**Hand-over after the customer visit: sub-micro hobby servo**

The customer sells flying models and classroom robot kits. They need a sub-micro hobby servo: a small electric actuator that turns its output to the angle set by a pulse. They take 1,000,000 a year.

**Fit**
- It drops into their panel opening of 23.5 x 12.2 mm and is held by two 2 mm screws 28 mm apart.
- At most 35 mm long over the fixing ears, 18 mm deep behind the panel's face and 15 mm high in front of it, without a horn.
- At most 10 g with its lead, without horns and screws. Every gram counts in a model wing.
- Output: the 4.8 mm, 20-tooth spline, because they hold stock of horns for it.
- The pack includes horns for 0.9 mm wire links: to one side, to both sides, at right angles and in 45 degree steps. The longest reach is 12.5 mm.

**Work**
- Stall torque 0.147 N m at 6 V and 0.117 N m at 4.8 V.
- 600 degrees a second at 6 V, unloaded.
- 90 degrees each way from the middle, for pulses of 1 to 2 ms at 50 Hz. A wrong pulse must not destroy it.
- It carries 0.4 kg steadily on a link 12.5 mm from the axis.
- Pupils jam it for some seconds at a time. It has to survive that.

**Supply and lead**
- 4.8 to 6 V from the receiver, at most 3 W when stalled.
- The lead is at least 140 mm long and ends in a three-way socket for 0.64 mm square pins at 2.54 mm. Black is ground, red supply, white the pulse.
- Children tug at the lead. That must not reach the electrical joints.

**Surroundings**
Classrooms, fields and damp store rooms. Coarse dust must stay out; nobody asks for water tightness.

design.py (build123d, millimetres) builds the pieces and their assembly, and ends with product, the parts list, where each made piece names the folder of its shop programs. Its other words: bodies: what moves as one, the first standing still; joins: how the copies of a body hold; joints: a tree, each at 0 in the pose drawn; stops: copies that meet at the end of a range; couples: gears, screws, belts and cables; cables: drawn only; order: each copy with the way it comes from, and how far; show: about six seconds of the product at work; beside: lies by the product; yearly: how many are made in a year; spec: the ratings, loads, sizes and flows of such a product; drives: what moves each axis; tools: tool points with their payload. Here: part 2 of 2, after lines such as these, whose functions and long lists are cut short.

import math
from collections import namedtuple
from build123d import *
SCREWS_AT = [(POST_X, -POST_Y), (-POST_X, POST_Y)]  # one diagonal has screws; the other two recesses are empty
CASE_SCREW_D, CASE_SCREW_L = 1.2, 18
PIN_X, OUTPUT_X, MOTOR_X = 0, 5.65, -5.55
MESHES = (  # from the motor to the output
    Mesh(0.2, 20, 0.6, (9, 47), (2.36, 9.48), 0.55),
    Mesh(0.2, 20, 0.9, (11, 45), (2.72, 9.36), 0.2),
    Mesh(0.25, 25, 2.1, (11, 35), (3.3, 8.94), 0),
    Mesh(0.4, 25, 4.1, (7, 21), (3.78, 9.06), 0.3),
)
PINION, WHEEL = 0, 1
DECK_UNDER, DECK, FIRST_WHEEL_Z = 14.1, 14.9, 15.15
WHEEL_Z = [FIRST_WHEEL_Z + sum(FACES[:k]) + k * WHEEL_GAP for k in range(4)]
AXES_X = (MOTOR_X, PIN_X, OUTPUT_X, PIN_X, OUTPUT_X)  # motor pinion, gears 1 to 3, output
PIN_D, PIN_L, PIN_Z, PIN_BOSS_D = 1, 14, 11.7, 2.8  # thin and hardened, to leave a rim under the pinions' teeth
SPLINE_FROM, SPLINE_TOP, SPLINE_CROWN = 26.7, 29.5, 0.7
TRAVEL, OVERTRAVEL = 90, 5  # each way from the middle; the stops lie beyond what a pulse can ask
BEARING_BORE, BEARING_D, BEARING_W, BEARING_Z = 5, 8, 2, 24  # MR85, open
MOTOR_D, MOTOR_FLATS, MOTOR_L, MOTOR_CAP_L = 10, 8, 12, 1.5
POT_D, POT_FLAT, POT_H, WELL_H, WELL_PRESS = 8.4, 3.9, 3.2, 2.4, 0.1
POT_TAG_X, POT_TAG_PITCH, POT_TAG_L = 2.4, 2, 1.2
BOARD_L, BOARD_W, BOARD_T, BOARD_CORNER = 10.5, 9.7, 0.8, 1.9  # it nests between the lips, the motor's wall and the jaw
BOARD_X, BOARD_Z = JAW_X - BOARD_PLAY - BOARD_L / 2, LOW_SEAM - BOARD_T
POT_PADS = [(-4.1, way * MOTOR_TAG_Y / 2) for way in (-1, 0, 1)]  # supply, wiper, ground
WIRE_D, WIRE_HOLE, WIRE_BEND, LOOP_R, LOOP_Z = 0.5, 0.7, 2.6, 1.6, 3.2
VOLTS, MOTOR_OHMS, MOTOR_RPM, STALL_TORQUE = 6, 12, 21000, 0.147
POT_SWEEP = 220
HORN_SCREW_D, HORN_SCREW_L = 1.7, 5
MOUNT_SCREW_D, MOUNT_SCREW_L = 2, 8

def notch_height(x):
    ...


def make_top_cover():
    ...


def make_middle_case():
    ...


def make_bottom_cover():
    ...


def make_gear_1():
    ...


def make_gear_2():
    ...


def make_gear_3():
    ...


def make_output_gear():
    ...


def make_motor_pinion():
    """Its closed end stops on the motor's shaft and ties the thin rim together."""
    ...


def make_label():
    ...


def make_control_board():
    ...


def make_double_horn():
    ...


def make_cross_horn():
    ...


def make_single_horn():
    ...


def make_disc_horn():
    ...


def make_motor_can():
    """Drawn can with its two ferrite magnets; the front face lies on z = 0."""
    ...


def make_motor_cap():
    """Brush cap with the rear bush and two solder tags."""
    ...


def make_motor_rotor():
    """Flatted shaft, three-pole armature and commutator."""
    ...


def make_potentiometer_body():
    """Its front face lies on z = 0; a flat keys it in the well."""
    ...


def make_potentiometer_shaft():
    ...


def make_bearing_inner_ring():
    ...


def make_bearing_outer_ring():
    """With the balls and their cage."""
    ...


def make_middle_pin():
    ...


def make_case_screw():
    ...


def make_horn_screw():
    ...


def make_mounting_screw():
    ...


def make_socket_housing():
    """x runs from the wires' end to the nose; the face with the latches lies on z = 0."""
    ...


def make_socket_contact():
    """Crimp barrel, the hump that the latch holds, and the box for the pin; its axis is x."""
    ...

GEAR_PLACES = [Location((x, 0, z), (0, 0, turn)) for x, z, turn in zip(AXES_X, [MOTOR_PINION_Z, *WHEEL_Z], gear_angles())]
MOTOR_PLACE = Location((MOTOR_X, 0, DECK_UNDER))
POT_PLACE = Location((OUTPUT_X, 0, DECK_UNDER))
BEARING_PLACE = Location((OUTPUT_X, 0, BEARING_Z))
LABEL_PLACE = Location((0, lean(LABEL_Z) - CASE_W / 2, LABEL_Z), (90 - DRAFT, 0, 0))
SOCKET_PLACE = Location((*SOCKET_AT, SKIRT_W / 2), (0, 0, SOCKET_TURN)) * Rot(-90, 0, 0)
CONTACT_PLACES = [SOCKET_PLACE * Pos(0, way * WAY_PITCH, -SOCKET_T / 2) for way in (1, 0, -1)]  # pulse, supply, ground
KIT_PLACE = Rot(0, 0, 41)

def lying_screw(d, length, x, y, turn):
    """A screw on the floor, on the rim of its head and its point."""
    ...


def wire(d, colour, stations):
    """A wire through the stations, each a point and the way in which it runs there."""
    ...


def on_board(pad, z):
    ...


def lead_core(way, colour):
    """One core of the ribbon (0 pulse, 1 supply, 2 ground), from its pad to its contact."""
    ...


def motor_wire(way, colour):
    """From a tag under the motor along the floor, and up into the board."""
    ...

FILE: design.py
def potentiometer_wire(way, colour):
    """From a tag under the potentiometer over the board, down past its end, and up into it.
    The loop lets the board be soldered, and lifted again, outside the case."""
    x, y, _ = on_board(POT_PADS[way], BOARD_Z)
    tag_y, tag_z = (way - 1) * POT_TAG_PITCH, DECK_UNDER - POT_H - 0.85
    gap_x = (MOTOR_X + MOTOR_FLATS / 2 + BOARD_X - BOARD_L / 2) / 2
    stations = [
        ((OUTPUT_X + POT_TAG_X - 0.1, tag_y, tag_z), BACK), ((gap_x + LOOP_R, y, tag_z), BACK), ((gap_x, y, tag_z - LOOP_R), BELOW), ((gap_x, y, LOOP_Z), BELOW),
        ((gap_x + LOOP_R, y, LOOP_Z - LOOP_R), ALONG), ((gap_x + 2 * LOOP_R, y, LOOP_Z), ABOVE), ((x, y, BOARD_Z), ABOVE),
    ]
    return wire(WIRE_D, colour, stations)


if __name__ == "__main__":
    case_screw, mounting_screw, contact = make_case_screw(), make_mounting_screw(), make_socket_contact()
    assembly = Compound(children=[
        Location() * make_middle_case(),  # Middle case-1
        Location() * make_top_cover(),  # Top cover-1
        Location() * make_bottom_cover(),  # Bottom cover-1
        *[Location((x, y, notch_height(x)), (180, 0, 0)) * case_screw for x, y in SCREWS_AT],  # Case screw
        LABEL_PLACE * make_label(),  # Label-1
        MOTOR_PLACE * make_motor_can(),  # Motor can-1
        MOTOR_PLACE * make_motor_cap(),  # Motor cap-1
        MOTOR_PLACE * Rot(GEAR_PLACES[0].orientation) * make_motor_rotor(),  # Motor rotor-1
        GEAR_PLACES[0] * make_motor_pinion(),  # Motor pinion-1
        Location((PIN_X, 0, PIN_Z)) * make_middle_pin(),  # Middle pin-1
        GEAR_PLACES[1] * make_gear_1(),  # Gear 1-1
        GEAR_PLACES[2] * make_gear_2(),  # Gear 2-1
        GEAR_PLACES[3] * make_gear_3(),  # Gear 3-1
        GEAR_PLACES[4] * make_output_gear(),  # Output gear-1
        BEARING_PLACE * make_bearing_inner_ring(),  # Bearing inner ring-1
        BEARING_PLACE * make_bearing_outer_ring(),  # Bearing outer ring-1
        POT_PLACE * make_potentiometer_body(),  # Potentiometer body-1
        POT_PLACE * make_potentiometer_shaft(),  # Potentiometer shaft-1
        Location((BOARD_X, 0, BOARD_Z)) * make_control_board(),  # Control board-1
        SOCKET_PLACE * make_socket_housing(),  # Socket housing-1
        *[place * contact for place in CONTACT_PLACES],  # Socket contact
        KIT_PLACE * Location((-10.5, 33.5, 0), (0, 0, 85)) * make_double_horn(),  # Double horn-1
        KIT_PLACE * Location((0.5, 42, 0), (0, 0, 40)) * make_cross_horn(),  # Cross horn-1
        KIT_PLACE * Location((-5.5, 20.5, 0), (0, 0, 80)) * make_single_horn(),  # Single horn-1
        KIT_PLACE * Location((5, 18, 0)) * make_disc_horn(),  # Disc horn-1
        lying_screw(HORN_SCREW_D, HORN_SCREW_L, -11, 13, 180) * make_horn_screw(),  # Horn screw-1
        *[lying_screw(MOUNT_SCREW_D, MOUNT_SCREW_L, 8.5, y, 90) * mounting_screw for y in (26.5, 31)],  # Mounting screw
    ])

MOTOR = f"DC motor 1012 (M10), 3-pole ferrite, {VOLTS} V 3 W stalled, {MOTOR_OHMS} ohm, {MOTOR_RPM} rpm at 0.03 A free, 1.2 mN m stalled, flatted shaft 1"
POTENTIOMETER = f"servo potentiometer 5k linear, {POT_SWEEP} degrees, 8.4 mm, hardened flatted shaft 1.3"
BEARING = "ball bearing MR85, 5 x 8 x 2"
SOCKET = "servo socket, 3 ways at 2.54 mm, crimp contacts 3 A"
BLACK = {"material": "PA12", "finish": "black plastic"}  # swells little, so that the PEEK gears stay in mesh
NYLON = {"material": "PA6", "finish": "white plastic"}
PEEK = {"material": "PEEK", "finish": "#b9a68a plastic"}
TRAIN = ["rotor", "gear 1", "gear 2", "gear 3", "output"]
TRAIN_COPIES = ["Motor pinion-1", "Gear 1-1", "Gear 2-1", "Gear 3-1", "Output gear-1"]
KIT = ["Double horn-1", "Cross horn-1", "Single horn-1", "Disc horn-1", "Horn screw-1", "Mounting screw-1", "Mounting screw-2"]
ABOVE, BELOW, ALONG, BACK = [0, 0, 1], [0, 0, -1], [1, 0, 0], [-1, 0, 0]

product = {
    "name": "Sub-micro hobby servo",
    "yearly": 1000000,
    "pieces": {
        "Top cover": {"folder": "top_cover", **BLACK},
        "Middle case": {"folder": "middle_case", **BLACK},
        "Bottom cover": {"folder": "bottom_cover", **BLACK},
        "Label": {"folder": "label", "material": "PET", "finish": "#b9bcc4 plastic"},
        "Motor pinion": {"folder": "motor_pinion", **NYLON},
        "Gear 1": {"folder": "gear_1", **PEEK},
        "Gear 2": {"folder": "gear_2", **PEEK},
        "Gear 3": {"folder": "gear_3", **PEEK},
        "Output gear": {"folder": "output_gear", **PEEK},
        "Control board": {"folder": "control_board", "material": "FR4", "finish": "green plastic"},
        "Double horn": {"folder": "double_horn", **NYLON},
        "Cross horn": {"folder": "cross_horn", **NYLON},
        "Single horn": {"folder": "single_horn", **NYLON},
        "Disc horn": {"folder": "disc_horn", **NYLON},
        "Motor can": {"bought": MOTOR, "material": "steel", "finish": "nickel", "grams": 2.0},
        "Motor cap": {"bought": MOTOR, "material": "PA6", "finish": "black plastic", "grams": 0.2},
        "Motor rotor": {"bought": MOTOR, "material": "steel", "finish": "copper", "grams": 1.2},
        "Potentiometer body": {"bought": POTENTIOMETER, "material": "PBT-GF30", "finish": "green plastic", "grams": 0.35},
        "Potentiometer shaft": {"bought": POTENTIOMETER, "material": "steel", "finish": "steel", "grams": 0.15},
        "Bearing inner ring": {"bought": BEARING, "material": "bearing steel 100Cr6", "finish": "steel", "grams": 0.1},
        "Bearing outer ring": {"bought": BEARING, "material": "bearing steel 100Cr6", "finish": "steel", "grams": 0.2},
        "Middle pin": {"bought": f"hardened dowel pin {PIN_D} x {PIN_L}, ground", "material": "bearing steel 100Cr6", "finish": "steel"},
        "Case screw": {"bought": f"TAPPING {CASE_SCREW_D}x{CASE_SCREW_L}", "finish": "blackened steel"},
        "Horn screw": {"bought": f"TAPPING {HORN_SCREW_D}x{HORN_SCREW_L}", "finish": "blackened steel"},
        "Mounting screw": {"bought": f"TAPPING {MOUNT_SCREW_D}x{MOUNT_SCREW_L}", "finish": "nickel"},
        "Socket housing": {"bought": SOCKET, "material": "PA6", "finish": "black plastic", "grams": 0.2},
        "Socket contact": {"bought": SOCKET, "material": "brass C260", "finish": "nickel", "grams": 0.06},
    },
    "bodies": {
        "case": ["Middle case-1"],
        "rotor": ["Motor rotor-1", "Motor pinion-1"],
        "gear 1": ["Gear 1-1"],
        "gear 2": ["Gear 2-1"],
        "gear 3": ["Gear 3-1"],
        "output": ["Output gear-1", "Potentiometer shaft-1", "Bearing inner ring-1"],
    },
    "joins": [
        ["Motor pinion-1", "Motor rotor-1", "press"],
        ["Motor can-1", "Middle case-1", "press"],
        ["Potentiometer body-1", "Middle case-1", "press"],
        ["Potentiometer body-1", "Middle case-1", "snap"],
        ["Middle pin-1", "Middle case-1", "press"],
        ["Output gear-1", "Potentiometer shaft-1", "press"],  # keyed by the flat; the gear is shut in between gear 2 and the bearing
        ["Bearing outer ring-1", "Top cover-1", "press"],
        ["Label-1", "Middle case-1", "glue"],
        ["Label-1", "Bottom cover-1", "glue"],
    ],
    "joints": [
        {"name": "output", "type": "hinge", "on": "case", "moves": "output", "at": [OUTPUT_X, 0, BEARING_Z], "axis": ABOVE, "range": [-TRAVEL, TRAVEL]},
        *[{"name": name, "type": "hinge", "on": "case", "moves": name, "at": [x, 0, z], "axis": ABOVE} for name, x, z in zip(TRAIN[:4], AXES_X, [DECK_UNDER, *WHEEL_Z])],
    ],
    "stops": [{"joint": "output", "at": end, "between": ["Output gear-1", "Top cover-1"]} for end in (-TRAVEL - OVERTRAVEL, TRAVEL + OVERTRAVEL)],
    "couples": [
        {"follows": TRAIN[k], "drive": TRAIN[k + 1], "ratio": -MESHES[k].teeth[WHEEL] / MESHES[k].teeth[PINION], "between": TRAIN_COPIES[k : k + 2]}
        for k in (3, 2, 1, 0)
    ],
    # The winding suits the teeth. Through the bridge (0.8 ohm) it stalls at 0.47 A and 1.12 mN m, which 204 to 1 and 90% a mesh make 0.150 N m
    # at 6 V and 0.118 at 4.8 V; its free speed gives 600 degrees a second. The roots then see at most 60 and 47 MPa; PEEK bears about 80 at 60 °C.
    "drives": [{"joint": "output", "by": ["Motor can-1", "Motor rotor-1"], "rated": 0.117, "peak": STALL_TORQUE, "speed": 600, "brake": False}],
    "tools": [{"on": "Output gear-1", "at": [OUTPUT_X, 0, SPLINE_TOP], "payload_kg": 0.4}],
    "beside": KIT,
    # Supply: 4.8 to 6 V from the host's receiver, 4 mA idle and 0.47 A stalled, on the red and black cores (28 AWG) to J1. It feeds the bridge Q1 to Q4 (0.8 A),
    # which drives the motor by two wires from the pads M1, and the regulator U2. Its 3.3 V feed the controller U1 and, by three wires from the pads RV1,
    # the potentiometer, whose wiper returns to U1. The white core brings the pulse to U1. No brake; the host stops it by cutting pulse or supply.
    "cables": [
        *[lead_core(way, colour) for way, colour in enumerate(("white", "#c8323c", "black"))],
        *[motor_wire(way, colour) for way, colour in enumerate(("red", "black"))],
        *[potentiometer_wire(way, colour) for way, colour in enumerate(("red", "yellow", "black"))],
    ],
    "order": [
        {"put": ["Middle case-1"]},
        {"group": "motor", "steps": [
            {"put": ["Motor can-1", "Motor cap-1", "Motor rotor-1"]},
            {"put": ["Motor pinion-1"], "from": ABOVE, "travel": 5},
        ]},
        {"put": ["@motor"], "from": BELOW, "travel": 20},
        {"put": ["Potentiometer body-1", "Potentiometer shaft-1"], "from": BELOW, "travel": 25},  # with its three wires on it
        {"put": ["Middle pin-1"], "from": ABOVE, "travel": 15},
        {"put": ["Gear 1-1"], "from": ABOVE, "travel": 15},
        {"put": ["Gear 2-1"], "from": ABOVE, "travel": 15},
        {"put": ["Gear 3-1"], "from": ABOVE, "travel": 15},
        {"put": ["Output gear-1"], "from": ABOVE, "travel": 15},  # down onto gear 2, with an anvil under the potentiometer's shaft; then the train is greased
        {"group": "cover", "steps": [
            {"put": ["Top cover-1"]},
            {"put": ["Bearing inner ring-1", "Bearing outer ring-1"], "from": BELOW, "travel": 15},  # pressed by its outer ring
        ]},
        {"put": ["@cover"], "from": ABOVE, "travel": 20},
        {"put": ["Control board-1"], "from": BELOW, "travel": 10},  # soldered to all its wires outside the case, then folded into its nest
        {"put": ["Socket housing-1", "Socket contact-1", "Socket contact-2", "Socket contact-3"], "from": ABOVE, "travel": 15},  # on the lead, which is soldered to the board before that goes in
        {"put": ["Bottom cover-1"], "from": BELOW, "travel": 15},
        {"put": ["Case screw-1", "Case screw-2"], "from": BELOW, "travel": 25},
        {"put": ["Label-1"], "from": [0, -1, 0], "travel": 10},
        {"put": KIT, "from": ABOVE, "travel": 10},
    ],
    "show": [
        {"move": {"output": TRAVEL}, "seconds": 1.2},
        {"move": {"output": -TRAVEL}, "seconds": 2},
        {"move": {"output": TRAVEL / 2}, "seconds": 1.6},
        {"move": {"output": 0}, "seconds": 1.2},
    ],
    "spec": {
        "size": [None, None, SPLINE_TOP], "grams": 9.6, "volts": VOLTS, "watts": VOLTS**2 / MOTOR_OHMS,
        "loads": [{"joint": "output", "newton_metres": STALL_TORQUE}],
    },
}
